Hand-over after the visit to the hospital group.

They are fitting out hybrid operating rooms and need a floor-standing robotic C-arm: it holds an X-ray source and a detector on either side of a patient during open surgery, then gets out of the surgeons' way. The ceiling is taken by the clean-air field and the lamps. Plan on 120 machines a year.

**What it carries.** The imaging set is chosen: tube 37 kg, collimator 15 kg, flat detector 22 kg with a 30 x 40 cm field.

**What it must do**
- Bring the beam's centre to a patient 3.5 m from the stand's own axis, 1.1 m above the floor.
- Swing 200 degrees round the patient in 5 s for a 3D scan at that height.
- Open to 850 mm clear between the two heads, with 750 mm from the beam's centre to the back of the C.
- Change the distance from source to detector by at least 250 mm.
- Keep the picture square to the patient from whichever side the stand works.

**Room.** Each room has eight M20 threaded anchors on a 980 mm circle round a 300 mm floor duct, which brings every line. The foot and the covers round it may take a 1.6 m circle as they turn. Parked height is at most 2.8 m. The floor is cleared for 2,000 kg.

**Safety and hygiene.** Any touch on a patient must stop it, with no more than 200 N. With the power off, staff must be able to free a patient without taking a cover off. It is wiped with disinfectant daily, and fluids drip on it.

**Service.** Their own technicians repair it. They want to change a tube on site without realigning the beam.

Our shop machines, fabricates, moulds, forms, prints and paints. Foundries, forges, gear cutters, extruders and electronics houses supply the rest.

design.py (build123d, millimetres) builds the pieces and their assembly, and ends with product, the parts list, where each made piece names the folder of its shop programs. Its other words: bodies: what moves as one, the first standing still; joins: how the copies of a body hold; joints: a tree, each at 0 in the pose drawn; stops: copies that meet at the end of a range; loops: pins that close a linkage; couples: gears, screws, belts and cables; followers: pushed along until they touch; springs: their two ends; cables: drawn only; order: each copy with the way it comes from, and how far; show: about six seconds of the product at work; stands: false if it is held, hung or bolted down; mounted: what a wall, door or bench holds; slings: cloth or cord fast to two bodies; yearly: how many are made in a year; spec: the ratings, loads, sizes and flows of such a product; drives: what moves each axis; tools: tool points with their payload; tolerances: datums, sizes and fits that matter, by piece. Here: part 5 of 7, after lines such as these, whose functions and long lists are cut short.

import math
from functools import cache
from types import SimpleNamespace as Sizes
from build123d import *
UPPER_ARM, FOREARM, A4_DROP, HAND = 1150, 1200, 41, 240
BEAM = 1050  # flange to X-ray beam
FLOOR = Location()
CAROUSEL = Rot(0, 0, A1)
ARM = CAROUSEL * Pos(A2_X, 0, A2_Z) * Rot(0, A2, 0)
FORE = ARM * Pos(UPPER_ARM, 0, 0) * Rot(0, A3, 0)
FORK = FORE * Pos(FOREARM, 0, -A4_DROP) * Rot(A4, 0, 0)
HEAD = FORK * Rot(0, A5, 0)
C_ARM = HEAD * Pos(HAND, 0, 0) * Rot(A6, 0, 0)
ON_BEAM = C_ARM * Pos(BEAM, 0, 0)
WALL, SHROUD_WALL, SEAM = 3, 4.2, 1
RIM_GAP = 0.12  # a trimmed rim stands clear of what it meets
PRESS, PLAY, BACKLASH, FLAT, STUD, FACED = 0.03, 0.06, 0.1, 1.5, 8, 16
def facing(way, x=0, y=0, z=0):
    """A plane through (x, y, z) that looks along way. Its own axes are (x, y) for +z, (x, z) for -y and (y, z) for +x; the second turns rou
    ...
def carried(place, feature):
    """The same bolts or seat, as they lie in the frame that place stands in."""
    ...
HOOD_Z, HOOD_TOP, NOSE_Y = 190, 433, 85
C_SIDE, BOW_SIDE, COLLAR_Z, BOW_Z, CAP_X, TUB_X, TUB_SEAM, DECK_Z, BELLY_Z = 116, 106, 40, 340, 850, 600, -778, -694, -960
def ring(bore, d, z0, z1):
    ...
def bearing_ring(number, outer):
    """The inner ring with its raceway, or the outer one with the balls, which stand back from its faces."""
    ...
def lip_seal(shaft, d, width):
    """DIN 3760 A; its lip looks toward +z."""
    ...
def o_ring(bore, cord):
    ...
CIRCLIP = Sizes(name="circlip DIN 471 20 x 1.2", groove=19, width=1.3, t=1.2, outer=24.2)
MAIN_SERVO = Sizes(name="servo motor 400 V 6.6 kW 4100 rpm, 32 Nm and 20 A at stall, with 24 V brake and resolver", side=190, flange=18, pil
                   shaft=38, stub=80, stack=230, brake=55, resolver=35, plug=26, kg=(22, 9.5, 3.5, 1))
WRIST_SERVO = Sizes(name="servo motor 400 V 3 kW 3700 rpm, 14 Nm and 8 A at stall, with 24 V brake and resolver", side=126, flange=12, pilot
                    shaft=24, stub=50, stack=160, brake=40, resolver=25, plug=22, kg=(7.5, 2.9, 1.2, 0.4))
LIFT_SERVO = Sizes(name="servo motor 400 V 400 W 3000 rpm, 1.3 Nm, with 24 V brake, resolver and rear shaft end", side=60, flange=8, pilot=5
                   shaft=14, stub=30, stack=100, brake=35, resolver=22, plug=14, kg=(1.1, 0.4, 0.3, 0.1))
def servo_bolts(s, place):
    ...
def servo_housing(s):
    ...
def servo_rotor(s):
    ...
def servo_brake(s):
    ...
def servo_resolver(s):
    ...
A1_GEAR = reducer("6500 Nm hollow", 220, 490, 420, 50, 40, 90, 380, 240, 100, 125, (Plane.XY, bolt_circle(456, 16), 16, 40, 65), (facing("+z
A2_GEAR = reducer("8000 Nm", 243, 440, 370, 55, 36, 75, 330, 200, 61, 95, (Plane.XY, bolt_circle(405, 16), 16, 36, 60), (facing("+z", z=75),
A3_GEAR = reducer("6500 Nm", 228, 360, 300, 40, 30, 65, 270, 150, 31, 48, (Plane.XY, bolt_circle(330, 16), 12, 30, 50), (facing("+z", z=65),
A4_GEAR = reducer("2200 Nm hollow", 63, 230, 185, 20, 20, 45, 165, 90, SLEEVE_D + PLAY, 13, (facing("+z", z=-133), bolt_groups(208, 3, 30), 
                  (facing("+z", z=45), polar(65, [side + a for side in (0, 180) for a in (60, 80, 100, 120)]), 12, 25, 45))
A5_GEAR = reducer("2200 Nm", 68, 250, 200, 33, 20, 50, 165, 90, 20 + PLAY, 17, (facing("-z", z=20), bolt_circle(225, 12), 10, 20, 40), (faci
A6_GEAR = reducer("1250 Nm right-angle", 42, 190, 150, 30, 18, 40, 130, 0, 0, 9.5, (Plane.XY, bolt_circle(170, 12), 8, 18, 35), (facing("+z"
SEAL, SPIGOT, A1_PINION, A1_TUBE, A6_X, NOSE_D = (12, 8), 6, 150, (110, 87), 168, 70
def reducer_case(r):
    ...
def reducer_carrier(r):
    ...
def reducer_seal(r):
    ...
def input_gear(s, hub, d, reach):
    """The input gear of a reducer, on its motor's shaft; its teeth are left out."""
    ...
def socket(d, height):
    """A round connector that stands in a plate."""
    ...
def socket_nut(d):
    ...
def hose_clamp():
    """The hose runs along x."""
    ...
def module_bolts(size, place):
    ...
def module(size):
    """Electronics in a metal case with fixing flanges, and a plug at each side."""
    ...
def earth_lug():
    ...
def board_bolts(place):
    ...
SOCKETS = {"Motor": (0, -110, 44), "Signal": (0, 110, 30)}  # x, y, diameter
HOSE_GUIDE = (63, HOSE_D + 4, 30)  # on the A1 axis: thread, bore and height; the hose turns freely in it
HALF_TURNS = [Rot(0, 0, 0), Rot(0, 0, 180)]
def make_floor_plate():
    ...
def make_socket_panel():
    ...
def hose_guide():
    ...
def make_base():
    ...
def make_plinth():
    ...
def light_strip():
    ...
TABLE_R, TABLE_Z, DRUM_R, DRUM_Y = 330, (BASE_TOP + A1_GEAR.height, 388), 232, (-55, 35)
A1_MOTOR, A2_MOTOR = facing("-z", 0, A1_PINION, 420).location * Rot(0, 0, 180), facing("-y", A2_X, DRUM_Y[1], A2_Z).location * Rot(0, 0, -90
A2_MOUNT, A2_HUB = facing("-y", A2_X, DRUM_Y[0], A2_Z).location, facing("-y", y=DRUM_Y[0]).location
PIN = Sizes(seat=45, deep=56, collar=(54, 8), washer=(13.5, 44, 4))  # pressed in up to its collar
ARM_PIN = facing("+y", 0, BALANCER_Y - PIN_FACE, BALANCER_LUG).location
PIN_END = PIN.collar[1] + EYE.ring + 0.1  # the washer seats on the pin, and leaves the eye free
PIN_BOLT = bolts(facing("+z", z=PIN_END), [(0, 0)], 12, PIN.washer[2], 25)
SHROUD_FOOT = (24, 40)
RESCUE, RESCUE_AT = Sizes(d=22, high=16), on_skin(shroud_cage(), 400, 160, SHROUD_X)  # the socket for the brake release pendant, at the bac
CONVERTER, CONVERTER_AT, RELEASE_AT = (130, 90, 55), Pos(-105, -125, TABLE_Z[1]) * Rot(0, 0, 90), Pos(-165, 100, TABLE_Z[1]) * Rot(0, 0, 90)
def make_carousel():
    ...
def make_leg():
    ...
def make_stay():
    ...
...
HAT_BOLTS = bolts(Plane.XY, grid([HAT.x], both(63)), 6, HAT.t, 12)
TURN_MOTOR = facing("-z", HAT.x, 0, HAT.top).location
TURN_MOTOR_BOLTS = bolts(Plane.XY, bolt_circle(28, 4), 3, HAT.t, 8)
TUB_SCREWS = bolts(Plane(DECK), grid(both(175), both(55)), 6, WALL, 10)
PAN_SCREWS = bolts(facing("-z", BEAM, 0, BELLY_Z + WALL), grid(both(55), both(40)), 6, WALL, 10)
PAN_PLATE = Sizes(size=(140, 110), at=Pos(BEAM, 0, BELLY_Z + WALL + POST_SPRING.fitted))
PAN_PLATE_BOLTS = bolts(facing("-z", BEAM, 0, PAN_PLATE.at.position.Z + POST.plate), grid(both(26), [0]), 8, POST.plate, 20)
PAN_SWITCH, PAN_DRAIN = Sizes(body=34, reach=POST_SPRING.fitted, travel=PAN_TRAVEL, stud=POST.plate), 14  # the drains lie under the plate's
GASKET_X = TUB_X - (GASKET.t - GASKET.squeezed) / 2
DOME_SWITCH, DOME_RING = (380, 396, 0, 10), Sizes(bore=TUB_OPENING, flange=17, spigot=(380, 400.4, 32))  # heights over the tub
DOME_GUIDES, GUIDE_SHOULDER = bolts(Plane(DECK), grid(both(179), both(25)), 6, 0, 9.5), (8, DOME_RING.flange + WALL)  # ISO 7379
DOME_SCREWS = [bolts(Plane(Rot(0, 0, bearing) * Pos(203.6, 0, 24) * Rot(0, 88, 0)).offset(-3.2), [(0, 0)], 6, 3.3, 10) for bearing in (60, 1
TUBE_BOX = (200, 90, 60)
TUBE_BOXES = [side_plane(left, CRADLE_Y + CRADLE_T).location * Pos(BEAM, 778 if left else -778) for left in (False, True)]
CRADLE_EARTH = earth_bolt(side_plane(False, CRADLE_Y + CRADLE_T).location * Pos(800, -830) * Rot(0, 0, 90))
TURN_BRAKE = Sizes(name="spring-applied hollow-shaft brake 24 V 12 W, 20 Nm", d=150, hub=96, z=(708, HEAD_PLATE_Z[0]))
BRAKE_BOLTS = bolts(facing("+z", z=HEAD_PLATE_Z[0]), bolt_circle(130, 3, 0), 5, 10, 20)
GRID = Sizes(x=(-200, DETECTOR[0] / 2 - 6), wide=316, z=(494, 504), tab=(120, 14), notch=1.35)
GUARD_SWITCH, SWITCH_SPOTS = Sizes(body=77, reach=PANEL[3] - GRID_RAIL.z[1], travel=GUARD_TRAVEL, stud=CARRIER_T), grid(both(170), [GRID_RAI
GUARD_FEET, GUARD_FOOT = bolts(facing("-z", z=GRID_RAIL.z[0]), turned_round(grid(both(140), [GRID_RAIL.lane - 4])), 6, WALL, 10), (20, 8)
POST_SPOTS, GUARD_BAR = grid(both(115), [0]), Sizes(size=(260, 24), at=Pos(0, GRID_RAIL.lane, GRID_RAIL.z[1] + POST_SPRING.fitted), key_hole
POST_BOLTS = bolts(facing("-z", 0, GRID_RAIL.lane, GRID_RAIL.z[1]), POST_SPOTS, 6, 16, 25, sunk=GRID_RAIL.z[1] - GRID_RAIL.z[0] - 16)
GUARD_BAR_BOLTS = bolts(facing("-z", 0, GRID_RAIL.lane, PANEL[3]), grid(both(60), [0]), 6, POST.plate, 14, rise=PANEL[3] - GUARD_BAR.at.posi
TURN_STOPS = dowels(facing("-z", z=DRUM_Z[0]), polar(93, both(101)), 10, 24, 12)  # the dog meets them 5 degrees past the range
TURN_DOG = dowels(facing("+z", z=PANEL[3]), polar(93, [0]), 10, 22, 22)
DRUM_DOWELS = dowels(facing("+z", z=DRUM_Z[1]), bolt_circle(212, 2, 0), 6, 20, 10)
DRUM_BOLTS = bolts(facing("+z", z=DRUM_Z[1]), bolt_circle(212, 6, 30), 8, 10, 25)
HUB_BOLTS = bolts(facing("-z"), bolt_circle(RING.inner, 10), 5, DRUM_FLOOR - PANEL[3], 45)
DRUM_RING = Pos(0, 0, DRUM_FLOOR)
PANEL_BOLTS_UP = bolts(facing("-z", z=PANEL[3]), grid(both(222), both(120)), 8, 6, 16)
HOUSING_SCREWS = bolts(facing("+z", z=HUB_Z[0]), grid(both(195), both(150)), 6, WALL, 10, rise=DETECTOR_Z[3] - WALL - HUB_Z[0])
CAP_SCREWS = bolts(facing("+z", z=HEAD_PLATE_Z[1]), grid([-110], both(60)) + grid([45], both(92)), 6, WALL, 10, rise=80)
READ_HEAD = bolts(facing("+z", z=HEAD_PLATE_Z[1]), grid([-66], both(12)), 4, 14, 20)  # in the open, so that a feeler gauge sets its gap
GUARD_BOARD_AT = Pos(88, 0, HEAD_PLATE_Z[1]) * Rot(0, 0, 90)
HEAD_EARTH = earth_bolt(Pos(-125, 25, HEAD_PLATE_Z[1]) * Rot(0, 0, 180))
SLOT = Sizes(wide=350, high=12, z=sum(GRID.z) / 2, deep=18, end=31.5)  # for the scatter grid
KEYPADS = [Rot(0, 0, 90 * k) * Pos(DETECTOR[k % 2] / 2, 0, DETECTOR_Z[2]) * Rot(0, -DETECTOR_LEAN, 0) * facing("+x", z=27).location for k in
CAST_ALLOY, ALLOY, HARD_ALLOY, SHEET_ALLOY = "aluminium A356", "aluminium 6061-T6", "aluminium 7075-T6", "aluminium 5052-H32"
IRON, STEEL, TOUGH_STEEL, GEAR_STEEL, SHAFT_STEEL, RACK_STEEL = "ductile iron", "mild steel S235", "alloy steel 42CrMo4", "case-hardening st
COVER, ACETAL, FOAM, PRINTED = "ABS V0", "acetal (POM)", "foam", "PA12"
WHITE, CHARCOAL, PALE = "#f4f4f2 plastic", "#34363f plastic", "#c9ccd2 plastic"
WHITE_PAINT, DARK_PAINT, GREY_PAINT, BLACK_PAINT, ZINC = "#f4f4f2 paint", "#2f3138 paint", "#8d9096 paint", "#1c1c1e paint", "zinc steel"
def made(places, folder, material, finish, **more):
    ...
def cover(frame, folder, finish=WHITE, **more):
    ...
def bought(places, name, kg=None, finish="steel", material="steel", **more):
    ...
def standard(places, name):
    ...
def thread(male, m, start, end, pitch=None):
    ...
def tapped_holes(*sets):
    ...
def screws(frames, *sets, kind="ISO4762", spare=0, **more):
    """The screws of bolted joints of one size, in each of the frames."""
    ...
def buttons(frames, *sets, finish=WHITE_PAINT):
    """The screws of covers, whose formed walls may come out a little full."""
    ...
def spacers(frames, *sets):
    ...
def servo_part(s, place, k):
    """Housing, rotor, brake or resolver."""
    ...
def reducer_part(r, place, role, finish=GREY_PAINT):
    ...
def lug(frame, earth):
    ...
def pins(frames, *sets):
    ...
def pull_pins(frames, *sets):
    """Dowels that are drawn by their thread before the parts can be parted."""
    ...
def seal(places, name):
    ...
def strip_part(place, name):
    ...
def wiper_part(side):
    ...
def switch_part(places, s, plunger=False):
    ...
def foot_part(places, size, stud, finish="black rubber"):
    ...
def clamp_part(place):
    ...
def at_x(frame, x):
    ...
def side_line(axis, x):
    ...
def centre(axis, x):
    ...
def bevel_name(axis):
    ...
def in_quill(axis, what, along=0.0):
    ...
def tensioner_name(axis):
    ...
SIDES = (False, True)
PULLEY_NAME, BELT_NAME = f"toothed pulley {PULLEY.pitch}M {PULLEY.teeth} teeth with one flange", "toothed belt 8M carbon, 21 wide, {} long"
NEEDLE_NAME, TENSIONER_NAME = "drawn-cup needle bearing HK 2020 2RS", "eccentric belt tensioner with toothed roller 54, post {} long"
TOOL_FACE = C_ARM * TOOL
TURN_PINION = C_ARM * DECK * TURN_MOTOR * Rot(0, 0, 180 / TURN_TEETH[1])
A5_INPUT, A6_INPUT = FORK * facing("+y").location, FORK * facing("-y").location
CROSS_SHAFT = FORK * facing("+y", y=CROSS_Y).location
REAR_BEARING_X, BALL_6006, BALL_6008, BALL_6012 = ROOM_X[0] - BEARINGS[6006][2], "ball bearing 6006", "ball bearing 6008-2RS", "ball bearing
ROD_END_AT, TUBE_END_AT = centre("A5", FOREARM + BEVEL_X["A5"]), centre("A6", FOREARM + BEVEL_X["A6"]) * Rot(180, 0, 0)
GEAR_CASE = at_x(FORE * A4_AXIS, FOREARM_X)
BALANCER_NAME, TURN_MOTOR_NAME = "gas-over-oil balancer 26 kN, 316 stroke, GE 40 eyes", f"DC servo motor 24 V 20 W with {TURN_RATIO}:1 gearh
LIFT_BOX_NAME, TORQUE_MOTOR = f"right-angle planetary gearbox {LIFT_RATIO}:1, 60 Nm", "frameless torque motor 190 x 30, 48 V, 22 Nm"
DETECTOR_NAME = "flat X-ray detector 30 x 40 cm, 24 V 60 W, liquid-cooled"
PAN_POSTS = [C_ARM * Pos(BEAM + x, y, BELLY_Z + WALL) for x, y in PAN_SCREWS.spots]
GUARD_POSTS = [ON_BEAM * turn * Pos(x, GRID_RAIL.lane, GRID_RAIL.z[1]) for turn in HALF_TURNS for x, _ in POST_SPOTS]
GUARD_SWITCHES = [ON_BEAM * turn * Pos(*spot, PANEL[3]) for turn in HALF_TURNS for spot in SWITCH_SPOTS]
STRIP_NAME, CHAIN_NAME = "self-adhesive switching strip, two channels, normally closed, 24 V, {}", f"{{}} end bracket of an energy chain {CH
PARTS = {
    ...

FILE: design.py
    "balancer barrel": {
        "Balancer barrel": bought([CAROUSEL * BALANCER], BALANCER_NAME, 20, BLACK_PAINT),
    },
    "balancer rod": {
        "Balancer rod": bought([CAROUSEL * BALANCER], BALANCER_NAME, 7, "chrome"),
    },
    "upper arm": {
        "Upper arm": made([ARM], "upper_arm", IRON, DARK_PAINT),
        "A2 carrier": reducer_part(A2_GEAR, ARM * A2_HUB, "carrier"),
        "A2 hub screw": screws([ARM * A2_HUB], A2_GEAR.hub),
        "A3 carrier": reducer_part(A3_GEAR, ARM * A3_HUB, "carrier"),
        "A3 hub screw": screws([ARM * A3_HUB], A3_GEAR.hub),
        "Arm pin": made([ARM * ARM_PIN], "pivot_pin", GEAR_STEEL, "steel"),
        "Arm pin washer": bought([at_x(ARM * ARM_PIN, PIN_END)], "washer ISO 7094 {} x {} x {}".format(*PIN.washer)),
        "Arm pin screw": screws([ARM * ARM_PIN], PIN_BOLT),
        "Arm clamp": clamp_part(ARM * ARM_CLAMP),
        "Arm lug": lug(ARM, ARM_EARTH),
        "Arm earth screw": screws([ARM], ARM_EARTH),
        "Saddle": made([ARM * Pos(SADDLE_X, 0, 0)], "saddle", ACETAL, "black plastic"),
        "Saddle screw": screws([ARM * Pos(SADDLE_X, 0, 0)], SADDLE_BOLT),
        "Arm cover spacer": spacers([ARM], ARM_COVER_SCREWS),
        "Arm cover": cover(ARM, "arm_cover", inside=CHARCOAL),
        "Arm cover screw": buttons([ARM], ARM_COVER_SCREWS),
    },
    "forearm": {
        "Elbow housing": made([FORE], "elbow_housing", CAST_ALLOY, DARK_PAINT),
        "A3 reducer": reducer_part(A3_GEAR, FORE * A3_MOUNT, "case", DARK_PAINT),
        "A3 seal": reducer_part(A3_GEAR, FORE * A3_MOUNT, "seal"),
        "A3 case screw": screws([FORE * A3_MOUNT], A3_GEAR.case),
        "A3 motor": servo_part(MAIN_SERVO, FORE * A3_MOTOR, 0),
        "A3 brake": servo_part(MAIN_SERVO, FORE * A3_MOTOR, 2),
        "A3 resolver": servo_part(MAIN_SERVO, FORE * A3_MOTOR, 3),
        "A3 motor screw": screws([FLOOR], servo_bolts(MAIN_SERVO, FORE * A3_MOTOR)),
        "A4 motor": servo_part(WRIST_SERVO, FORE * wrist_motor("A4"), 0),
        "A4 brake": servo_part(WRIST_SERVO, FORE * wrist_motor("A4"), 2),
        "A4 resolver": servo_part(WRIST_SERVO, FORE * wrist_motor("A4"), 3),
        "A4 motor screw": screws([FLOOR], servo_bolts(WRIST_SERVO, FORE * wrist_motor("A4"))),
        "A5 motor": servo_part(WRIST_SERVO, FORE * wrist_motor("A5"), 0),
        "A5 brake": servo_part(WRIST_SERVO, FORE * wrist_motor("A5"), 2),
        "A5 resolver": servo_part(WRIST_SERVO, FORE * wrist_motor("A5"), 3),
        "A5 motor screw": screws([FLOOR], servo_bolts(WRIST_SERVO, FORE * wrist_motor("A5"))),
        "A6 motor": servo_part(WRIST_SERVO, FORE * wrist_motor("A6"), 0),
        "A6 brake": servo_part(WRIST_SERVO, FORE * wrist_motor("A6"), 2),
        "A6 resolver": servo_part(WRIST_SERVO, FORE * wrist_motor("A6"), 3),
        "A6 motor screw": screws([FLOOR], servo_bolts(WRIST_SERVO, FORE * wrist_motor("A6"))),
        "Forearm": made([FORE], "forearm", CAST_ALLOY, DARK_PAINT),
        "Forearm screw": screws([FORE], FOREARM_BOLTS),
        "Steady plate": made([at_x(FORE * A4_AXIS, STEADY_X)], "steady_plate", ALLOY, "aluminium"),
        "Steady bearing": bought([side_line(axis, STEADY_X) for axis in LINES], NEEDLE_NAME, 0.03),
        "Steady screw": screws([FORE * STEADY_FACE], STEADY_BOLTS),
        "Bearing plate": made([GEAR_CASE], "bearing_plate", ALLOY, "aluminium"),
        "Shaft bearing": bought([side_line(axis, REAR_BEARING_X) for axis in LINES], BALL_6006),
        "Rod bearing": standard([centre("A5", ROD_X)], "BEARING 6002"),
        "Shaft seal": seal([side_line(axis, FOREARM_X) for axis in LINES], "lip seal DIN 3760 A {} x {} x {}".format(*SHAFT_SEAL)),
        "Case dowel": pins([GEAR_CASE], CASE_DOWELS),
        "Gear case": made([GEAR_CASE], "gear_case", ALLOY, "aluminium"),

        "Front bearing": standard([side_line(axis, ROOM_X[1]) for axis in LINES], "BEARING 6204"),
        "Case O-ring": seal([at_x(GEAR_CASE, BULKHEAD_T + CORD_GROOVE[1] - CORD / 2)], f"O-ring 200 x {CORD}"),
        "Pilot O-ring": seal([at_x(FORE * A4_MOUNT, -PILOT_CORD[0] / 2 - PILOT_CORD[2] / 2)], f"O-ring {A4_GEAR.pilot} x {PILOT_CORD[0]}"),
        "Case plug": bought([GEAR_CASE * at for at in PLUGS], PLUG.name, finish=ZINC, threads=[thread(True, PLUG.m, (0, 0, -0.5), (0, 0, -PLUG.length - 0.5), PLUG.pitch)]),
        "A4 reducer": reducer_part(A4_GEAR, FORE * A4_MOUNT, "case", DARK_PAINT),
        "A4 seal": reducer_part(A4_GEAR, FORE * A4_MOUNT, "seal"),
        "A4 case screw": screws([FORE * A4_MOUNT], A4_GEAR.case),
        "Right elbow spacer": spacers([FORE], elbow_screws(False)),
        "Left elbow spacer": spacers([FORE], elbow_screws(True)),
        "Rear elbow cover": cover(FORE, "rear_elbow_cover"),
        "Front elbow cover": cover(FORE, "front_elbow_cover"),
        "Left elbow cover": cover(FORE, "left_elbow_cover"),
        "Elbow cover screw": buttons([FORE], *map(elbow_screws, SIDES), CUP_SCREWS),
        "Elbow disc": made([FORE * facing("-y").location * Rot(0, 0, turn) for turn in (90, -90)], "elbow_disc", COVER, CHARCOAL),
        "Motor cup": cover(FORE, "motor_cup"),
        "Cup spacer": spacers([FORE], CUP_SCREWS),
        "Sleeve spacer": spacers([FORE], *map(sleeve_screws, SIDES)),
        "Right sleeve": cover(FORE, "right_sleeve"),
        "Left sleeve": cover(FORE, "left_sleeve"),
        "Sleeve screw": buttons([FORE], *map(sleeve_screws, SIDES)),
        "Hood plate": made([FORE], "hood_plate", SHEET_ALLOY, DARK_PAINT),
        "Hood plate screw": screws([FORE], HOOD_PLATE_BOLTS),
        "End block": made([FORE * at for at in END_BLOCKS], "end_block", ALLOY, "aluminium"),
        "End block screw": screws([FORE * at for at in END_BLOCKS], END_BOLTS),
        "Guide rod": made([at_x(FORE * at, GUIDE_X[0] - GUIDE_SEAT) for at in GUIDES], "guide_rod", SHAFT_STEEL, "steel"),
        "Store spring": made([at_x(FORE * at, SPRING_X) for at in GUIDES], "store_spring", "spring steel", "steel"),
        "Store buffer": bought([FORE * STORE * Pos(BUFFER_X, 0, 0)], "rubber-metal buffer 24 x 26 with M6 stud", 0.03, "black rubber", threads=[thread(True, 6, (0, 0, 0), (0, 0, -STUD))]),
        "Junction box": bought([FORE * JUNCTION_AT], "junction box for four servo motors, 400 V, terminals for 32 A", 0.7, GREY_PAINT, "aluminium"),
        "Junction box screw": screws([FORE], module_bolts(JUNCTION, JUNCTION_AT)),
        "Hood plate lug": lug(FORE, HOOD_EARTH),
        "Hood plate earth screw": screws([FORE], HOOD_EARTH),
        "Trumpet stand": made([FORE], "trumpet_stand", STEEL, ZINC),
        "Stand screw": screws([FORE], STAND_BOLTS),
        "Trumpet": made([FORE * TRUMPET_AT], "trumpet", ACETAL, "white plastic"),
        "Trumpet screw": screws([FORE * TRUMPET_AT], TRUMPET_BOLTS),
        "Fairlead stand": made([FORE * INLET], "fairlead_stand", STEEL, ZINC),
        "Fairlead stand screw": screws([FORE * INLET], INLET_BOLTS),
        "Fairlead": made([FORE * INLET * FAIRLEAD_AT], "fairlead", ACETAL, "white plastic"),
        "Fairlead screw": screws([FORE * INLET * FAIRLEAD_AT], TRUMPET_BOLTS),
        "Store clamp": clamp_part(FORE * INLET * INLET_CLAMP),
        "Hood peg": foot_part([FORE * Pos(*spot, HOOD_Z) for spot in RIM_PEGS.spots], PEG, STUD),
        "Hood spacer": spacers([FORE], HOOD_SCREWS),
        "Hood": cover(FORE, "hood", inside=CHARCOAL),
        "Hood screw": buttons([FORE], HOOD_SCREWS),
    },
    "store carriage": {
        "Carriage": made([FORE * CARRIAGE_AT], "carriage", ALLOY, "aluminium"),
        "Carriage bush": bought([FORE * CARRIAGE_AT * s.plane.location for seats in CARRIAGE_SEATS.values() for s in seats], "plain bush 16 x 20 x 25", finish="bronze", material="sintered bronze"),
        "Thrust washer": bought([at_x(FORE * ROLLER_AT, -WASHER_T)], "spacer ring 11 x 48 x 10", finish="bronze", material="sintered bronze"),
        "Roller axle": made([FORE * ROLLER_AT], "roller_axle", TOUGH_STEEL, "steel"),
        "Hose keeper": made([FORE * at for at in KEEPERS], "hose_keeper", STEEL, ZINC),
        "Axle screw": screws([FORE * CARRIAGE_AT], AXLE_BOLT),
    },
    "store roller": {
        "Hose roller": made([FORE * ROLLER_AT], "hose_roller", ACETAL, "white plastic"),
    },
    "A3 rotor": {
        "A3 rotor": servo_part(MAIN_SERVO, FORE * A3_MOTOR, 1),
        "A3 input gear": reducer_part(A3_GEAR, FORE * A3_MOTOR, "input"),
    },
    "A4 shaft": {
        "A4 rotor": servo_part(WRIST_SERVO, side_line("A4", -ELBOW_X), 1),
        "A4 coupling": bought([side_line("A4", -ELBOW_X)], "bellows clamp coupling 24 / 20, 60 Nm", 0.4),
        "A4 shaft": made([side_line("A4", SHAFT_X[0])], "wrist_shaft", SHAFT_STEEL, "steel"),
        "A4 bearing ring": bought([side_line("A4", REAR_BEARING_X)], BALL_6006),
        "A4 pinion": made([side_line("A4", SOCKET_X)], "a4_pinion", GEAR_STEEL, "steel"),
        "A4 front ring": standard([side_line("A4", ROOM_X[1])], "BEARING 6204"),
        "A4 cross pin": pins([side_line("A4", SOCKET_X)], SOCKET_PIN),
    },
    "A5 shaft": {
        "A5 rotor": servo_part(WRIST_SERVO, side_line("A5", -ELBOW_X), 1),
        "A5 coupling": bought([side_line("A5", -ELBOW_X)], "bellows clamp coupling 24 / 20, 60 Nm", 0.4),
        "A5 shaft": made([side_line("A5", SHAFT_X[0])], "wrist_shaft", SHAFT_STEEL, "steel"),
        "A5 bearing ring": bought([side_line("A5", REAR_BEARING_X)], BALL_6006),
        "A5 pinion": made([side_line("A5", SOCKET_X)], "a5_pinion", GEAR_STEEL, "steel"),
        "A5 front ring": standard([side_line("A5", ROOM_X[1])], "BEARING 6204"),
        "A5 cross pin": pins([side_line("A5", SOCKET_X)], SOCKET_PIN),
    },
    "A6 shaft": {
        "A6 rotor": servo_part(WRIST_SERVO, side_line("A6", -ELBOW_X), 1),
        "A6 coupling": bought([side_line("A6", -ELBOW_X)], "bellows clamp coupling 24 / 20, 60 Nm", 0.4),
        "A6 shaft": made([side_line("A6", SHAFT_X[0])], "wrist_shaft", SHAFT_STEEL, "steel"),
        "A6 bearing ring": bought([side_line("A6", REAR_BEARING_X)], BALL_6006),
        "A6 pinion": made([side_line("A6", SOCKET_X)], "a6_pinion", GEAR_STEEL, "steel"),
        "A6 front ring": standard([side_line("A6", ROOM_X[1])], "BEARING 6204"),
        "A6 cross pin": pins([side_line("A6", SOCKET_X)], SOCKET_PIN),
    },
    "A4 input": {
        "A4 input sleeve": reducer_part(A4_GEAR, centre("A4", CASE_X), "input"),
        "A4 wheel": made([centre("A4", LINES["A4"][1])], "a4_wheel", GEAR_STEEL, "steel"),
        "Tube bearing": standard([centre("A6", TUBE_BEARING_X)], "BEARING 6005"),
    },
    "A5 rod": {
        "Centre rod": made([centre("A5", ROD_X)], "centre_rod", TOUGH_STEEL, "steel"),
        "Rod key": bought([centre("A5", LINES["A5"][1])], "parallel key DIN 6885 A 5 x 5 x 18"),
        "A5 wheel": made([centre("A5", LINES["A5"][1])], "a5_wheel", GEAR_STEEL, "steel"),
        "Rod bearing ring": standard([centre("A5", ROD_X)], "BEARING 6002"),
        "Wheel shim": bought([centre("A5", LINES[axis][1] - SHIM_T) for axis in ("A5", "A6")], f"shim ring DIN 988 {ROD_D} x 21 x {SHIM_T}"),
        "Wheel bearing ring": standard([centre("A5", LINES["A6"][1])], "BEARING 6002"),
        "A5 bevel input": bought([ROD_END_AT], bevel_name("A5"), 0.3),
        "Rod end ring": standard([at_x(ROD_END_AT, MITRE.back)], "BEARING 6005"),
    },
    "A6 tube": {
        "Centre tube": made([centre("A6", TUBE_X)], "centre_tube", TOUGH_STEEL, "steel"),
        "Tube key": bought([centre("A6", TUBE_X + 1)], "parallel key DIN 6885 A 5 x 5 x 18"),
        "A6 wheel": made([centre("A6", LINES["A6"][1])], "a6_wheel", GEAR_STEEL, "steel"),
        "Wheel bearing": standard([centre("A5", LINES["A6"][1])], "BEARING 6002"),
        "Tube bearing ring": standard([centre("A6", TUBE_BEARING_X)], "BEARING 6005"),
        "A6 bevel input": bought([TUBE_END_AT], bevel_name("A6"), 0.3),
        "Tube end ring": bought([at_x(TUBE_END_AT, MITRE.back)], BALL_6008, 0.07),
    },
    "fork": {
        "Wrist fork": made([FORK], "wrist_fork", IRON, WHITE_PAINT),
        "A4 carrier": reducer_part(A4_GEAR, FORK * A4_HUB, "carrier"),
        "A4 hub screw": screws([FORK * A4_HUB], A4_GEAR.hub),
        "Fork O-ring": seal([FORK * facing("+x", FORK_FACE + (PILOT_CORD[2] - PILOT_CORD[0]) / 2).location], f"O-ring {A4_GEAR.spigot} x {PILOT_CORD[0]}"),
        "Rod end bearing": standard([at_x(ROD_END_AT, MITRE.back)], "BEARING 6005"),
        "Tube end bearing": bought([at_x(TUBE_END_AT, MITRE.back)], BALL_6008, 0.12),
        "Bearing spacer": made([FORK * facing("+x", FORK_FACE + SPIGOT).location], "bearing_spacer", ALLOY, "aluminium"),
        "A5 quill": made([FORK * BEVELS["A5"]], "a5_quill", TOUGH_STEEL, "steel"),
        "A6 quill": made([FORK * BEVELS["A6"]], "a6_quill", TOUGH_STEEL, "steel"),
        "A5 quill bearing": standard([in_quill("A5", end) for end in ("inner", "outer")], "BEARING 6204"),
        "A6 quill bearing": standard([in_quill("A6", end) for end in ("inner", "outer")], "BEARING 6204"),
        "Quill seal": seal([in_quill(axis, "seal", QUILL_SEAL[2]) * Rot(180, 0, 0) for axis in BEVELS], "lip seal DIN 3760 A {} x {} x {}".format(*QUILL_SEAL)),
        "Quill O-ring": seal([at_x(FORK * BEVELS[axis], BEVEL_FACE[axis] - QUILL.groove[2] - (QUILL.groove[1] + QUILL_CORD[1]) / 2) for axis in BEVELS], "O-ring {} x {}".format(*QUILL_CORD)),
        "Quill screw": screws([FORK], *(carried(BEVELS[axis], bevel_bolts(axis)) for axis in BEVELS)),
        "Wrist collar": made([FORK, FORK * Rot(180, 0, 0)], "wrist_collar", COVER, WHITE),
        "Wrist collar screw": screws([FORK], *FORK_THREADS.collar),
        "A5 reducer": reducer_part(A5_GEAR, FORK * A5_MOUNT, "case"),
        "A5 seal": reducer_part(A5_GEAR, FORK * A5_MOUNT, "seal"),
        "A5 case screw": screws([FORK * A5_MOUNT], A5_GEAR.case),
        "Idle bearing": bought([at_x(FORK * IDLE, -IDLE_EYE.seat)], BALL_6012, 0.27),
        "A5 belt": bought([at_x(A5_INPUT, PULLEY_Y["A5"])], BELT_NAME.format(PULLEY.pitch * PULLEY.teeth - 2 * BEVEL_X["A5"]), 0.05, "black rubber", "TPU"),
        "A6 belt": bought([at_x(A6_INPUT, -PULLEY_Y["A6"])], BELT_NAME.format(PULLEY.pitch * PULLEY.teeth - 2 * BEVEL_X["A6"]), 0.06, "black rubber", "TPU"),
        "A5 tensioner": bought([A5_INPUT], tensioner_name("A5"), 0.35),
        "A5 tensioner screw": screws([A5_INPUT], tensioner_bolt("A5")),
        "A6 tensioner": bought([A6_INPUT], tensioner_name("A6"), 0.25),
        "A6 tensioner screw": screws([A6_INPUT], tensioner_bolt("A6")),
        "Drive cover spacer": spacers([FORK], DRIVE_COVER_SCREWS),
        "Drive cover": cover(FORK, "drive_cover"),
        "Idle cover spacer": spacers([FORK], IDLE_COVER_SCREWS),
        "Idle cover": cover(FORK, "idle_cover"),
        "Wrist cover screw": buttons([FORK], DRIVE_COVER_SCREWS, IDLE_COVER_SCREWS),
    },
    "A5 idler": {
        "A5 tension roller": bought([A5_INPUT * tensioner_middle("A5")], tensioner_name("A5"), 0.08),
    },
    "A6 idler": {
        "A6 tension roller": bought([A6_INPUT * tensioner_middle("A6")], tensioner_name("A6"), 0.08),
    },
    "A5 bevel": {
        "A5 bevel output": bought([FORK * BEVELS["A5"]], bevel_name("A5"), 0.2),
        "A5 bevel shaft": made([FORK * BEVELS["A5"]], "a5_bevel_shaft", GEAR_STEEL, "steel"),
        "A5 quill ring": standard([in_quill("A5", end) for end in ("inner", "outer")], "BEARING 6204"),
        "A5 circlip": bought([in_quill("A5", "clip")], CIRCLIP.name, material="spring steel"),
        "A5 driving pulley": bought([at_x(FORK * BEVELS["A5"], PULLEY_Y["A5"])], PULLEY_NAME, 0.3),
    },
    "A5 input": {
        "A5 input shaft": reducer_part(A5_GEAR, FORK * A5_MOUNT, "input"),
        "A5 driven pulley": bought([at_x(A5_INPUT, PULLEY_Y["A5"])], PULLEY_NAME, 0.3),
    },
    "A6 bevel": {
        "A6 bevel output": bought([FORK * BEVELS["A6"]], bevel_name("A6"), 0.2),
        "A6 bevel shaft": made([FORK * BEVELS["A6"]], "a6_bevel_shaft", GEAR_STEEL, "steel"),
        "A6 quill ring": standard([in_quill("A6", end) for end in ("inner", "outer")], "BEARING 6204"),
        "A6 circlip": bought([in_quill("A6", "clip")], CIRCLIP.name, material="spring steel"),
        "A6 driving pulley": bought([at_x(FORK * BEVELS["A6"], -PULLEY_Y["A6"])], PULLEY_NAME, 0.3),
    },
    "A6 input": {
        "Cross shaft": made([CROSS_SHAFT], "cross_shaft", GEAR_STEEL, "steel"),
        "Cross bearing ring": standard([at_x(CROSS_SHAFT, CROSS_BEARING)], "BEARING 6804"),
        "Cross circlip": bought([at_x(CROSS_SHAFT, CROSS_CLIPS[0] + CIRCLIP.width - CIRCLIP.t), at_x(CROSS_SHAFT, CROSS_CLIPS[1])], CIRCLIP.name, material="spring steel"),
        "A6 input sleeve": reducer_part(A6_GEAR, A6_INPUT, "input"),
        "A6 driven pulley": bought([at_x(A6_INPUT, -PULLEY_Y["A6"])], PULLEY_NAME, 0.3),
    },
    "head": {
        "Wrist head": made([HEAD], "wrist_head", CAST_ALLOY, WHITE_PAINT),
        "A5 carrier": reducer_part(A5_GEAR, HEAD * A5_MOUNT, "carrier"),
        "A5 hub screw": screws([HEAD * A5_MOUNT], A5_GEAR.hub),
        "Trunnion": made([HEAD * IDLE], "trunnion", TOUGH_STEEL, "steel"),
        "Trunnion screw": screws([HEAD * IDLE], TRUNNION_BOLTS),
        "Idle bearing ring": bought([at_x(HEAD * IDLE, -IDLE_EYE.seat)], BALL_6012, 0.15),
        "Needle bearing": bought([HEAD * IDLE], NEEDLE_NAME, 0.03),
        "Cross bearing": standard([at_x(CROSS_SHAFT, CROSS_BEARING)], "BEARING 6804"),
        "A6 reducer": reducer_part(A6_GEAR, HEAD * A6_MOUNT, "case", WHITE_PAINT),
        "A6 seal": reducer_part(A6_GEAR, HEAD * A6_MOUNT, "seal"),
        "A6 case screw": screws([HEAD * A6_MOUNT], A6_GEAR.case),
    },
    "tube half": {
        "A6 carrier": reducer_part(A6_GEAR, at_x(TOOL_FACE, A6_X - HAND), "carrier"),
        "Tool flange": made([TOOL_FACE], "tool_flange", TOUGH_STEEL, "steel"),
        "A6 hub screw": screws([at_x(TOOL_FACE, A6_X - HAND)], A6_GEAR.hub),
        "Flange dowel": standard([TOOL_FACE * Pos(*DOWEL_AT[0], -DOWEL[1] / 2)], f"ISO2338 {DOWEL[0]}x{DOWEL[1]}"),
        "Coupling plate": made([TOOL_FACE], "coupling_plate", HARD_ALLOY, WHITE_PAINT),
        "Flange screw": screws([TOOL_FACE], TOOL_BOLTS),
        "Lower frame": made([C_ARM], "lower_frame", CAST_ALLOY, DARK_PAINT),
        "Coupling screw": screws([C_ARM], COUPLING_BOLTS),
        "Coupling dowel": pins([C_ARM], COUPLING_DOWELS),
        "Rail": bought([C_ARM * at for at in RAILS], "profile rail size 25 x 630", 2.0),
        "Rail screw": screws([C_ARM * at for at in RAILS], RAIL_BOLTS),
        "Lift stop": bought([C_ARM * at for at in LIFT_STOPS], "rail end stop size 25 with polyurethane face", 0.15, "blackened steel"),
        "Lift stop screw": screws([C_ARM * at for at in LIFT_STOPS], STOP_BOLT),
        "Lift gearbox": bought([C_ARM * LIFT_BOX], LIFT_BOX_NAME, 1.5, GREY_PAINT, threads=tapped_holes(servo_bolts(LIFT_SERVO, LIFT_BOX.inverse() * LIFT_MOTOR))),
        "Lift gearbox screw": screws([C_ARM * LIFT_BOX], LIFT_BOX_BOLTS),
        "Lift dowel": pins([C_ARM * LIFT_BOX], LIFT_DOWELS),
        "Fixed chain end": bought([C_ARM], CHAIN_NAME.format("fixed"), 0.03, "black plastic", "PA6-GF30"),
        "Fixed end screw": screws([C_ARM], CHAIN_BOLTS["fixed"]),
        "Lift motor": servo_part(LIFT_SERVO, C_ARM * LIFT_MOTOR, 0),
        "Lift brake": servo_part(LIFT_SERVO, C_ARM * LIFT_MOTOR, 2),
        "Lift resolver": servo_part(LIFT_SERVO, C_ARM * LIFT_MOTOR, 3),
        "Lift motor screw": screws([FLOOR], servo_bolts(LIFT_SERVO, C_ARM * LIFT_MOTOR)),
        "Roller cover": bought([C_ARM], BLIND.name, 1.1, WHITE_PAINT, "aluminium", threads=tapped_holes(SPINE_CAP_SCREWS)),
        "Cover band": bought([C_ARM], BLIND.name, None, WHITE, "cloth"),
        "Roller cover screw": screws([C_ARM], *map(blind_guide_bolts, SIDES)),
        "Spine cap spacer": spacers([C_ARM], SPINE_CAP_SCREWS),
        "Spine cap": made([C_ARM], "spine_cap", PRINTED, WHITE_PAINT),
        "Spine cap screw": buttons([C_ARM], SPINE_CAP_SCREWS),
        "Key plug": bought([C_ARM * KEY_WAY.location], f"blanking plug for a hole of {KEY_HOLE}", finish=WHITE, material="TPE"),
        "Cradle": made([C_ARM], "cradle", STEEL, GREY_PAINT),
        "Cradle screw": screws([C_ARM], *map(cradle_bolts, SIDES)),
        "Cradle dowel": pull_pins([C_ARM], *CRADLE_DOWELS.values()),
        "Frame shim": bought([C_ARM * facing("-y", 650, CRADLE_Y, CRADLE_SPOTS["frame"][0][1]).location], f"laminated shim 64 x 121 x {SHIM}, slotted, peeled to fit", material="stainless steel 304"),
        "Tube shim": bought([C_ARM * facing("-y", x, CRADLE_Y, z).location for x, z in CRADLE_SPOTS["tube"][::2]], f"laminated shim 30 x 88 x {SHIM}, slotted, peeled to fit", material="stainless steel 304"),

        "Cradle lug": lug(C_ARM, CRADLE_EARTH),
        "Cradle earth screw": screws([C_ARM], CRADLE_EARTH),
        "X-ray tube": bought([C_ARM], "rotating-anode X-ray tube assembly 125 kV 100 kW, water-cooled", 37, GREY_PAINT, "aluminium", threads=tapped_holes(*map(tube_bolts, SIDES), PAN_PLATE_BOLTS)),
        "Tube screw": screws([C_ARM], *map(tube_bolts, SIDES)),
        "Tube electronics": bought([C_ARM * at for at in TUBE_BOXES], "control module for tube and collimator, 24 V 40 W", 1.5, GREY_PAINT, "aluminium"),
        "Electronics screw": screws([C_ARM], *(module_bolts(TUBE_BOX, at) for at in TUBE_BOXES)),
        "Collimator bearing": bought([C_ARM * DECK], RING.name, 1.5),
        "Collimator bearing screw": screws([C_ARM * DECK], RING_BOLTS),
        "Motor bridge": made([C_ARM * DECK], "motor_bridge", STEEL, ZINC),
        "Bridge screw": screws([C_ARM * DECK], HAT_BOLTS),
        "Collimator motor": bought([C_ARM * DECK * TURN_MOTOR], TURN_MOTOR_NAME, 0.4, BLACK_PAINT, threads=tapped_holes(TURN_MOTOR_BOLTS)),
        "Collimator motor screw": screws([C_ARM * DECK * TURN_MOTOR], TURN_MOTOR_BOLTS),
        "Tub top": cover(C_ARM, "tub_top"),
        "Tub lip": bought([C_ARM], "self-adhesive edge trim, 25 x 2.5", finish=WHITE, material="TPE"),
        "Tub gasket": made([C_ARM * facing("+x", GASKET_X).location], "tub_gasket", FOAM, WHITE),
        "Pan plate": made([C_ARM * PAN_PLATE.at], "pan_plate", ALLOY, "aluminium"),
        "Pan plate screw": screws([C_ARM], PAN_PLATE_BOLTS),
        "Pan switch": switch_part([C_ARM * PAN_PLATE.at], PAN_SWITCH),
        "Pan spring": made(PAN_POSTS, "post_spring", "spring steel", "steel"),
        "Tub screw": buttons([C_ARM], TUB_SCREWS, *(carried(Pos(BEAM, 0, DECK_Z), b) for b in DOME_SCREWS)),
        "Right tub strip": strip_part(C_ARM, "right of the tub"),
        "Left tub strip": strip_part(C_ARM, "left of the tub"),
        "Dome switch": strip_part(ON_BEAM * Pos(0, 0, DECK_Z), "ring {} x {}".format(*DOME_SWITCH)),
        "Dome ring": cover(ON_BEAM * Pos(0, 0, DECK_Z), "dome_ring"),
        "Dome": cover(ON_BEAM * Pos(0, 0, DECK_Z + RIM_GAP), "dome"),
        "Dome guide": bought([C_ARM * DECK * Pos(*spot) for spot in DOME_GUIDES.spots], "shoulder screw ISO 7379 {} x {}, M6".format(*GUIDE_SHOULDER), threads=[thread(True, 6, (0, 0, 0), (0, 0, -DOME_GUIDES.length))]),
        "Lower band spacer": spacers([C_ARM], *map(lower_band_screws, SIDES)),
        "Right lower band": cover(C_ARM, "right_lower_band"),
        "Left lower band": cover(C_ARM, "left_lower_band"),
        "Lower band screw": buttons([C_ARM], *map(lower_band_screws, SIDES)),
        "Right lower strip": strip_part(C_ARM, "right of the tube half"),
        "Left lower strip": strip_part(C_ARM, "left of the tube half"),
        "Right collar trim": bought([C_ARM], "self-adhesive edge trim, right", finish=WHITE, material="TPE"),
        "Left collar trim": bought([C_ARM], "self-adhesive edge trim, left", finish=WHITE, material="TPE"),
        "Right collar wiper": wiper_part("right"),
        "Left collar wiper": wiper_part("left"),
        "Band seal": bought([C_ARM], "self-adhesive sealing strip 16 x 2", finish=WHITE, material="rubber EPDM"),
        "Hose fitting": bought([TOOL_FACE], f"flanged hose elbow NW 48, M{MOUTH.m} x {MOUTH.pitch}", 0.5, BLACK_PAINT, "aluminium",
                               threads=[thread(True, MOUTH.m, (HOSE_AT[0], MOUTH.z, MOUTH.x), (HOSE_AT[0], MOUTH.z - MOUTH.thread, MOUTH.x), MOUTH.pitch)]),
        "Bend limiter": bought([C_ARM], f"ball-and-socket bend limiter NW 50, least radius 150, {LIMITER.length} long, with union nut", 0.55, "#b9babd plastic", "PA6-GF30",
                               threads=[thread(False, MOUTH.m, (MOUTH.x, HOSE_AT[0], MOUTH.z - MOUTH.thread), (MOUTH.x, HOSE_AT[0], MOUTH.z), MOUTH.pitch)]),
        "Hose fitting screw": screws([TOOL_FACE], FITTING_BOLTS),
        "Funnel": cover(C_ARM, "funnel"),
        "Funnel screw": buttons([C_ARM], FUNNEL_SCREWS),
    },
    "pan": {
        "Tub pan": cover(C_ARM, "tub_pan"),
        "Pan post": made(PAN_POSTS, "post", STEEL, ZINC),
        "Pan screw": buttons([C_ARM], PAN_SCREWS),
    },
    "pan plunger": {
        "Pan plunger": switch_part([C_ARM * PAN_PLATE.at], PAN_SWITCH, True),
    },
    "lift rotor": {
        "Lift rotor": servo_part(LIFT_SERVO, C_ARM * LIFT_MOTOR, 1),
        "Lift input gear": bought([C_ARM * LIFT_MOTOR], LIFT_BOX_NAME, 0.05),
    },
    "lift pinion": {
        "Lift output shaft": bought([C_ARM * LIFT_BOX], LIFT_BOX_NAME, 0.35),
        "Lift pinion": made([at_x(C_ARM * LIFT_BOX, LIFT_PINION_X - LIFT_BOX.position.X)], "pinion", GEAR_STEEL, "steel"),
    },
    "collimator": {
        "Collimator bearing ring": bought([C_ARM * DECK], RING.name, 1.1, threads=tapped_holes(TURN_GEAR_BOLTS)),
        "Collimator gear": made([C_ARM * DECK], "collimator_gear", HARD_ALLOY, "dark grey anodised"),
        "Collimator gear screw": screws([C_ARM * DECK], TURN_GEAR_BOLTS),
        "Collimator": bought([C_ARM * DECK], "X-ray collimator with filters and dose chamber, 24 V 30 W", 15, GREY_PAINT, "aluminium"),
        "Collimator screw": screws([C_ARM * DECK], COLLIMATOR_BOLTS),
    },
    "collimator pinion": {
        "Collimator motor shaft": bought([TURN_PINION], TURN_MOTOR_NAME, 0.05),
        "Collimator pinion": made([at_x(TURN_PINION, HAT.top - TURN_GEAR_Z - TURN_WIDTH)], "collimator_pinion", GEAR_STEEL, "steel"),
    },
    "detector half": {
        "Upper frame": made([C_ARM], "upper_frame", CAST_ALLOY, DARK_PAINT),
        "Runner": bought([C_ARM * at for at in RUNNERS], "ball runner block size 25", 0.55, threads=tapped_holes(RUNNER_BOLTS)),
        "Runner screw": screws([C_ARM * at for at in RUNNERS], RUNNER_BOLTS),
        "Rack": made([C_ARM], "rack", RACK_STEEL, "steel"),
        "Rack screw": screws([C_ARM], RACK_BOLTS),
        "Moving chain end": bought([C_ARM], CHAIN_NAME.format("moving"), 0.03, "black plastic", "PA6-GF30"),
        "Moving end screw": screws([C_ARM], CHAIN_BOLTS["moving"]),
        "Lift sleeve": made([C_ARM], "lift_sleeve", SHEET_ALLOY, WHITE_PAINT),
        "Lift sleeve screw": buttons([C_ARM], *map(lift_sleeve_screws, SIDES)),
        "Right sleeve strip": strip_part(C_ARM, "right of the sleeve"),
        "Left sleeve strip": strip_part(C_ARM, "left of the sleeve"),
        "Bow bead": bought([C_ARM], "self-adhesive edge trim, 11 x 4", finish=WHITE, material="TPE"),
        "Band bar": made([C_ARM], "band_bar", SHEET_ALLOY, "aluminium"),
        "Band bar screw": screws([C_ARM], *map(blind_bar_bolts, SIDES)),
        "Head plate": made([ON_BEAM], "head_plate", ALLOY, WHITE_PAINT),
        "Head plate screw": screws([C_ARM], HEAD_PLATE_BOLTS),
        "Head dowel": pins([C_ARM], HEAD_DOWELS),
        "Drum": made([ON_BEAM], "drum", ALLOY, WHITE_PAINT),
        "Drum screw": screws([ON_BEAM], DRUM_BOLTS),
        "Drum dowel": pins([ON_BEAM], DRUM_DOWELS),
        "Turn stop": pins([ON_BEAM], TURN_STOPS),
        "Detector bearing": bought([ON_BEAM * DRUM_RING], RING.name, 1.5),
        "Detector bearing screw": screws([ON_BEAM * DRUM_RING], RING_BOLTS),
        "Detector stator": bought([ON_BEAM], TORQUE_MOTOR, 2.6, "copper"),
        "Detector brake": bought([ON_BEAM], TURN_BRAKE.name, 1.6, GREY_PAINT, threads=tapped_holes(BRAKE_BOLTS)),
        "Detector brake screw": screws([ON_BEAM], BRAKE_BOLTS),
        "Read head": bought([ON_BEAM], "read head for a ring encoder, 5 V 150 mA", 0.04, BLACK_PAINT, "aluminium"),
        "Read head screw": screws([ON_BEAM], READ_HEAD),
        "Head plate lug": lug(ON_BEAM, HEAD_EARTH),
        "Head plate earth screw": screws([ON_BEAM], HEAD_EARTH),
        "Guard board spacer": spacers([ON_BEAM], board_bolts(GUARD_BOARD_AT)),
        "Guard board": made([at_x(ON_BEAM * GUARD_BOARD_AT, board_bolts(FLOOR).rise)], "guard_board", "FR4", "green"),
        "Guard board screw": screws([ON_BEAM], board_bolts(GUARD_BOARD_AT)),
        "Cap spacer": spacers([ON_BEAM], CAP_SCREWS),
        "Cap": cover(C_ARM, "cap"),
        "Cap strip": strip_part(C_ARM, "round the cap"),
        "Upper band spacer": spacers([C_ARM], *map(upper_band_screws, SIDES), *map(lift_sleeve_screws, SIDES)),
        "Right upper band": cover(C_ARM, "right_upper_band"),
        "Left upper band": cover(C_ARM, "left_upper_band"),
        "Upper band screw": buttons([C_ARM], *map(upper_band_screws, SIDES), carried(Pos(BEAM, 0, 0), CAP_SCREWS)),
        "Right upper strip": strip_part(C_ARM, "right of the detector half"),
        "Left upper strip": strip_part(C_ARM, "left of the detector half"),
        "Right nip strip": strip_part(C_ARM, "right of the bow's back"),
        "Left nip strip": strip_part(C_ARM, "left of the bow's back"),
    },
    "detector": {
        "Detector bearing ring": bought([ON_BEAM * DRUM_RING], RING.name, 1.1, threads=tapped_holes(HUB_BOLTS)),
        "Detector hub": made([ON_BEAM], "detector_hub", ALLOY, "aluminium"),
        "Detector rotor": bought([ON_BEAM], TORQUE_MOTOR, 1.4),
        "Detector brake hub": bought([ON_BEAM], TURN_BRAKE.name, 0.3),
        "Encoder ring": bought([ON_BEAM], "absolute encoder ring 80 x 104", 0.2),
        "Detector carrier": made([ON_BEAM], "detector_carrier", ALLOY, "aluminium"),
        "Turn dog": pins([ON_BEAM], TURN_DOG),
        "Detector hub screw": screws([ON_BEAM * DRUM_RING], HUB_BOLTS),
        "Flat detector": bought([ON_BEAM], DETECTOR_NAME, 22, GREY_PAINT, "aluminium"),
        "Detector screw": screws([ON_BEAM], PANEL_BOLTS_UP),
        "Guard switch": switch_part(GUARD_SWITCHES, GUARD_SWITCH),
        "Guard bar spacer": spacers([ON_BEAM * turn for turn in HALF_TURNS], GUARD_BAR_BOLTS),
        "Guard bar": made([ON_BEAM * turn * GUARD_BAR.at for turn in HALF_TURNS], "guard_bar", ALLOY, "aluminium"),
        "Guard bar screw": screws([ON_BEAM * turn for turn in HALF_TURNS], GUARD_BAR_BOLTS),
        "Guard spring": made(GUARD_POSTS, "post_spring", "spring steel", "steel"),
        "Housing spacer": spacers([ON_BEAM], HOUSING_SCREWS),
        "Detector housing": cover(ON_BEAM, "detector_housing"),
        "Housing screw": buttons([ON_BEAM], HOUSING_SCREWS),
        "Bumper": bought([ON_BEAM], "self-adhesive rubber angle 30 x 8 x 2", finish="#1d1e26 rubber", material="rubber EPDM"),
        "Keypad": bought([ON_BEAM * at for at in KEYPADS], "self-adhesive membrane keypad, 6 keys, 24 V", 0.02, "#9a9ca6 plastic", "PET"),
    },
    "guard": {
        "Detector guard": cover(ON_BEAM, "detector_guard"),
        "Grid rail": made([ON_BEAM * turn for turn in HALF_TURNS], "grid_rail", ACETAL, "black plastic"),
        "Grid catch": bought([ON_BEAM * turn * facing("+y", 0, GRID.wide / 2, SLOT.z).location for turn in HALF_TURNS], "spring plunger M6 x 14 with ball, 20 N", threads=[thread(True, 6, (0, 0, 0.4), (0, 0, 14.4))]),
        "Guard foot": foot_part([ON_BEAM * turn * GUARD_FEET.plane.location * Pos(*spot, WALL + PLAY) for turn in HALF_TURNS for spot in GUARD_FEET.spots], GUARD_FOOT, 10, "#d8d9dc rubber"),
        "Guard post": made(GUARD_POSTS, "post", STEEL, ZINC),
        "Guard post screw": screws([ON_BEAM * turn for turn in HALF_TURNS], POST_BOLTS),
        "Scatter grid": bought([ON_BEAM], "scatter grid 30 x 40 cm in a frame with a tab", 1.5, BLACK_PAINT, "aluminium"),
    },
    **{f"guard plunger {k + 1}": {f"Guard plunger {k + 1}": switch_part([at], GUARD_SWITCH, True)} for k, at in enumerate(GUARD_SWITCHES)},
}
PART = {name: part for parts in PARTS.values() for name, part in parts.items()}
# Small parts that are alike share a line of the parts list; its copies are numbered through its uses.
EARTHED = ("Plate", "Carousel", "Arm", "Hood plate", "Cradle", "Head plate")
POOLS = {
    "Cover screw": [f"{use} screw" for use in ("Plinth", "Skirt", "Arm cover", "Elbow cover", "Sleeve", "Hood", "Wrist cover", "Spine cap", "Tub", "Lower band", "Funnel", "Pan", "Lift sleeve",
                                               "Upper band", "Housing")],
    "Dark cover screw": ["Hump screw", "Shoulder ring screw", "Well screw"],
    "Earth lug": [f"{use} lug" for use in EARTHED], "Earth screw": [f"{use} earth screw" for use in EARTHED],
    "Main motor screw": [f"A{k} motor screw" for k in (1, 2, 3)], "Wrist motor screw": [f"{axis} motor screw" for axis in LINES], "Cross pin": [f"{axis} cross pin" for axis in LINES],
    "Board spacer": ["Release board spacer", "Guard board spacer"], "Board screw": ["Release board screw", "Guard board screw"],
    "Module screw": ["Converter screw", "Junction box screw", "Electronics screw"], "Bracket screw": ["Fixed end screw", "Moving end screw", "Band bar screw"],
    "Pin washer": ["Rear pin washer", "Arm pin washer"], "Pin screw": ["Rear pin screw", "Arm pin screw"],
    "Arm clamp": ["Arm clamp", "Store clamp"], "Trumpet screw": ["Trumpet screw", "Fairlead screw"],
    "Guard post": ["Guard post", "Pan post"], "Guard spring": ["Guard spring", "Pan spring"], "Guard plunger": [f"Guard plunger {k + 1}" for k in range(len(GUARD_SWITCHES))],
}
LISTED_AS = {use: name for name, uses in POOLS.items() for use in uses}


def places(name):
    return PART[name].places


def pooled(name):
    return [at for use in POOLS[name] for at in places(use)]


def fastener(name):
    return PART[POOLS.get(name, [name])[0]].shape()


if __name__ == "__main__":
    assembly = Compound(children=[
        *[at * make_floor_plate() for at in places("Floor plate")],  # Floor plate
        *[at * make_socket_panel() for at in places("Socket panel")],  # Socket panel
        *[at * socket(SOCKETS["Motor"][2], 40) for at in places("Motor socket")],  # Motor socket
        *[at * socket(SOCKETS["Signal"][2], 40) for at in places("Signal socket")],  # Signal socket
        *[at * socket_nut(SOCKETS["Motor"][2]) for at in places("Motor socket nut")],  # Motor socket nut
        *[at * socket_nut(SOCKETS["Signal"][2]) for at in places("Signal socket nut")],  # Signal socket nut
        *[at * hose_guide() for at in places("Hose guide")],  # Hose guide
        *[at * socket_nut(HOSE_GUIDE[0]) for at in places("Hose guide nut")],  # Hose guide nut
        *[at * fastener("Panel screw") for at in places("Panel screw")],  # Panel screw
        *[at * earth_lug() for at in pooled("Earth lug")],  # Earth lug
        *[at * fastener("Earth screw") for at in pooled("Earth screw")],  # Earth screw
        *[at * light_strip() for at in places("Light strip")],  # Light strip
        *[at * fastener("Plinth spacer") for at in places("Plinth spacer")],  # Plinth spacer
        *[at * make_plinth() for at in places("Plinth")],  # Plinth
        *[at * fastener("Cover screw") for at in pooled("Cover screw")],  # Cover screw
        *[at * make_base() for at in places("Base")],  # Base
        *[at * fastener("Base screw") for at in places("Base screw")],  # Base screw
        *[at * reducer_carrier(A1_GEAR) for at in places("A1 carrier")],  # A1 carrier
        *[at * fastener("A1 hub screw") for at in places("A1 hub screw")],  # A1 hub screw
        *[at * make_carousel() for at in places("Carousel")],  # Carousel
        *[at * reducer_case(A1_GEAR) for at in places("A1 reducer")],  # A1 reducer
        *[at * reducer_seal(A1_GEAR) for at in places("A1 seal")],  # A1 seal
        *[at * fastener("A1 case screw") for at in places("A1 case screw")],  # A1 case screw
        *[at * servo_housing(MAIN_SERVO) for at in places("A1 motor")],  # A1 motor
        *[at * servo_brake(MAIN_SERVO) for at in places("A1 brake")],  # A1 brake
        *[at * servo_resolver(MAIN_SERVO) for at in places("A1 resolver")],  # A1 resolver
        *[at * fastener("Main motor screw") for at in pooled("Main motor screw")],  # Main motor screw
        *[at * reducer_case(A2_GEAR) for at in places("A2 reducer")],  # A2 reducer
        *[at * reducer_seal(A2_GEAR) for at in places("A2 seal")],  # A2 seal
        *[at * fastener("A2 case screw") for at in places("A2 case screw")],  # A2 case screw
        *[at * servo_housing(MAIN_SERVO) for at in places("A2 motor")],  # A2 motor
        *[at * servo_brake(MAIN_SERVO) for at in places("A2 brake")],  # A2 brake
        *[at * servo_resolver(MAIN_SERVO) for at in places("A2 resolver")],  # A2 resolver
        *[at * make_pivot_pin() for at in places("Rear pin")],  # Rear pin
        *[at * ring(*PIN.washer[:2], 0, PIN.washer[2]) for at in pooled("Pin washer")],  # Pin washer
        *[at * fastener("Pin screw") for at in pooled("Pin screw")],  # Pin screw
        *[at * hose_clamp() for at in places("Carousel clamp")],  # Carousel clamp
        *[at * module(CONVERTER) for at in places("Resolver converter")],  # Resolver converter
        *[at * fastener("Module screw") for at in pooled("Module screw")],  # Module screw
        *[at * fastener("Board spacer") for at in pooled("Board spacer")],  # Board spacer
        *[at * make_brake_release_board() for at in places("Brake release board")],  # Brake release board
        *[at * fastener("Board screw") for at in pooled("Board screw")],  # Board screw
        *[at * make_leg() for at in places("Leg")],  # Leg
        *[at * fastener("Leg screw") for at in places("Leg screw")],  # Leg screw
        *[at * make_skirt() for at in places("Skirt")],  # Skirt
        *[at * make_hump_bracket() for at in places("Hump bracket")],  # Hump bracket
        *[at * fastener("Hump bracket screw") for at in places("Hump bracket screw")],  # Hump bracket screw
        *[at * fastener("Hump spacer") for at in places("Hump spacer")],  # Hump spacer
        *[at * make_hump() for at in places("Hump")],  # Hump
        *[at * fastener("Dark cover screw") for at in pooled("Dark cover screw")],  # Dark cover screw
        *[at * fastener("Shoulder ring spacer") for at in places("Shoulder ring spacer")],  # Shoulder ring spacer
        *[at * make_shoulder_ring() for at in places("Shoulder ring")],  # Shoulder ring
        *[at * make_stay() for at in places("Stay")],  # Stay
        *[at * make_mast() for at in places("Mast")],  # Mast
        *[at * fastener("Mast screw") for at in places("Mast screw")],  # Mast screw
        *[at * fastener("Well spacer") for at in places("Well spacer")],  # Well spacer
        *[at * make_well(False) for at in places("Right well")],  # Right well
        *[at * make_well(True) for at in places("Left well")],  # Left well
        *[at * rubber_foot(*SHROUD_FOOT, 10) for at in places("Shroud foot")],  # Shroud foot
        *[at * fastener("Shroud spacer") for at in places("Shroud spacer")],  # Shroud spacer
        *[at * make_shroud(False) for at in places("Right shroud")],  # Right shroud
        *[at * make_shroud(True) for at in places("Left shroud")],  # Left shroud
        *[at * socket(RESCUE.d, RESCUE.high) for at in places("Rescue socket")],  # Rescue socket
        *[at * socket_nut(RESCUE.d) for at in places("Rescue socket nut")],  # Rescue socket nut
        *[at * fastener("Shroud screw") for at in places("Shroud screw")],  # Shroud screw
        *[at * servo_rotor(MAIN_SERVO) for at in places("A1 rotor")],  # A1 rotor
        *[at * input_gear(MAIN_SERVO, 60, 60, A1_MOTOR.position.Z - TABLE_Z[0] - A1_GEAR.tail + A1_GEAR.room - 1) for at in places("A1 input gear")],  # A1 input gear
        *[at * servo_rotor(MAIN_SERVO) for at in places("A2 rotor")],  # A2 rotor
        *[at * input_gear(MAIN_SERVO, 60, 60, DRUM_Y[1] - DRUM_Y[0] + A2_GEAR.height - 5) for at in places("A2 input gear")],  # A2 input gear
        *[at * balancer_barrel() for at in places("Balancer barrel")],  # Balancer barrel
        *[at * balancer_rod() for at in places("Balancer rod")],  # Balancer rod
        *[at * make_upper_arm() for at in places("Upper arm")],  # Upper arm
        *[at * reducer_carrier(A2_GEAR) for at in places("A2 carrier")],  # A2 carrier
        *[at * fastener("A2 hub screw") for at in places("A2 hub screw")],  # A2 hub screw
        *[at * reducer_carrier(A3_GEAR) for at in places("A3 carrier")],  # A3 carrier
        *[at * fastener("A3 hub screw") for at in places("A3 hub screw")],  # A3 hub screw
        *[at * make_pivot_pin() for at in places("Arm pin")],  # Arm pin
        *[at * hose_clamp() for at in pooled("Arm clamp")],  # Arm clamp
        *[at * make_saddle() for at in places("Saddle")],  # Saddle
        *[at * fastener("Saddle screw") for at in places("Saddle screw")],  # Saddle screw
        *[at * fastener("Arm cover spacer") for at in places("Arm cover spacer")],  # Arm cover spacer
        *[at * make_arm_cover() for at in places("Arm cover")],  # Arm cover
        *[at * make_elbow_housing() for at in places("Elbow housing")],  # Elbow housing
        *[at * reducer_case(A3_GEAR) for at in places("A3 reducer")],  # A3 reducer
        *[at * reducer_seal(A3_GEAR) for at in places("A3 seal")],  # A3 seal
        *[at * fastener("A3 case screw") for at in places("A3 case screw")],  # A3 case screw
        *[at * servo_housing(MAIN_SERVO) for at in places("A3 motor")],  # A3 motor
        *[at * servo_brake(MAIN_SERVO) for at in places("A3 brake")],  # A3 brake
        *[at * servo_resolver(MAIN_SERVO) for at in places("A3 resolver")],  # A3 resolver
        *[at * servo_housing(WRIST_SERVO) for at in places("A4 motor")],  # A4 motor
        *[at * servo_brake(WRIST_SERVO) for at in places("A4 brake")],  # A4 brake
        *[at * servo_resolver(WRIST_SERVO) for at in places("A4 resolver")],  # A4 resolver

        *[at * fastener("Wrist motor screw") for at in pooled("Wrist motor screw")],  # Wrist motor screw
        *[at * servo_housing(WRIST_SERVO) for at in places("A5 motor")],  # A5 motor
        *[at * servo_brake(WRIST_SERVO) for at in places("A5 brake")],  # A5 brake
        *[at * servo_resolver(WRIST_SERVO) for at in places("A5 resolver")],  # A5 resolver
        *[at * servo_housing(WRIST_SERVO) for at in places("A6 motor")],  # A6 motor
        *[at * servo_brake(WRIST_SERVO) for at in places("A6 brake")],  # A6 brake
        *[at * servo_resolver(WRIST_SERVO) for at in places("A6 resolver")],  # A6 resolver
        *[at * make_forearm() for at in places("Forearm")],  # Forearm
        *[at * fastener("Forearm screw") for at in places("Forearm screw")],  # Forearm screw
        *[at * make_steady_plate() for at in places("Steady plate")],  # Steady plate
        *[at * ring(SHAFT_D + PLAY, NEEDLE[0], 0, NEEDLE[1]) for at in places("Steady bearing")],  # Steady bearing
        *[at * fastener("Steady screw") for at in places("Steady screw")],  # Steady screw
        *[at * make_bearing_plate() for at in places("Bearing plate")],  # Bearing plate
        *[at * bearing_ring(6006, True) for at in places("Shaft bearing")],  # Shaft bearing
        *[at * bearing_ring(6002, True) for at in places("Rod bearing")],  # Rod bearing
        *[at * lip_seal(*SHAFT_SEAL) for at in places("Shaft seal")],  # Shaft seal
        *[at * fastener("Case dowel") for at in places("Case dowel")],  # Case dowel
        *[at * make_gear_case() for at in places("Gear case")],  # Gear case
        *[at * bearing_ring(6204, True) for at in places("Front bearing")],  # Front bearing
        *[at * case_cord() for at in places("Case O-ring")],  # Case O-ring
        *[at * o_ring(A4_GEAR.pilot, PILOT_CORD[0]) for at in places("Pilot O-ring")],  # Pilot O-ring
        *[at * screw_plug() for at in places("Case plug")],  # Case plug
        *[at * reducer_case(A4_GEAR) for at in places("A4 reducer")],  # A4 reducer
        *[at * reducer_seal(A4_GEAR) for at in places("A4 seal")],  # A4 seal
        *[at * fastener("A4 case screw") for at in places("A4 case screw")],  # A4 case screw
        *[at * fastener("Right elbow spacer") for at in places("Right elbow spacer")],  # Right elbow spacer
        *[at * fastener("Left elbow spacer") for at in places("Left elbow spacer")],  # Left elbow spacer
        *[at * make_elbow_cover("rear") for at in places("Rear elbow cover")],  # Rear elbow cover
        *[at * make_elbow_cover("front") for at in places("Front elbow cover")],  # Front elbow cover
        *[at * make_elbow_cover("left") for at in places("Left elbow cover")],  # Left elbow cover
        *[at * make_elbow_disc() for at in places("Elbow disc")],  # Elbow disc
        *[at * make_motor_cup() for at in places("Motor cup")],  # Motor cup
        *[at * fastener("Cup spacer") for at in places("Cup spacer")],  # Cup spacer
        *[at * fastener("Sleeve spacer") for at in places("Sleeve spacer")],  # Sleeve spacer
        *[at * make_sleeve(False) for at in places("Right sleeve")],  # Right sleeve
        *[at * make_sleeve(True) for at in places("Left sleeve")],  # Left sleeve
        *[at * make_hood_plate() for at in places("Hood plate")],  # Hood plate
        *[at * fastener("Hood plate screw") for at in places("Hood plate screw")],  # Hood plate screw
        *[at * make_end_block() for at in places("End block")],  # End block
        *[at * fastener("End block screw") for at in places("End block screw")],  # End block screw
        *[at * make_shaft(*GUIDE_ROD) for at in places("Guide rod")],  # Guide rod
        *[at * make_store_spring() for at in places("Store spring")],  # Store spring
        *[at * rubber_foot(*BUFFER) for at in places("Store buffer")],  # Store buffer
        *[at * module(JUNCTION) for at in places("Junction box")],  # Junction box
        *[at * make_trumpet_stand() for at in places("Trumpet stand")],  # Trumpet stand
        *[at * fastener("Stand screw") for at in places("Stand screw")],  # Stand screw
        *[at * make_flared_guide(trumpet_profile()) for at in places("Trumpet")],  # Trumpet
        *[at * fastener("Trumpet screw") for at in pooled("Trumpet screw")],  # Trumpet screw
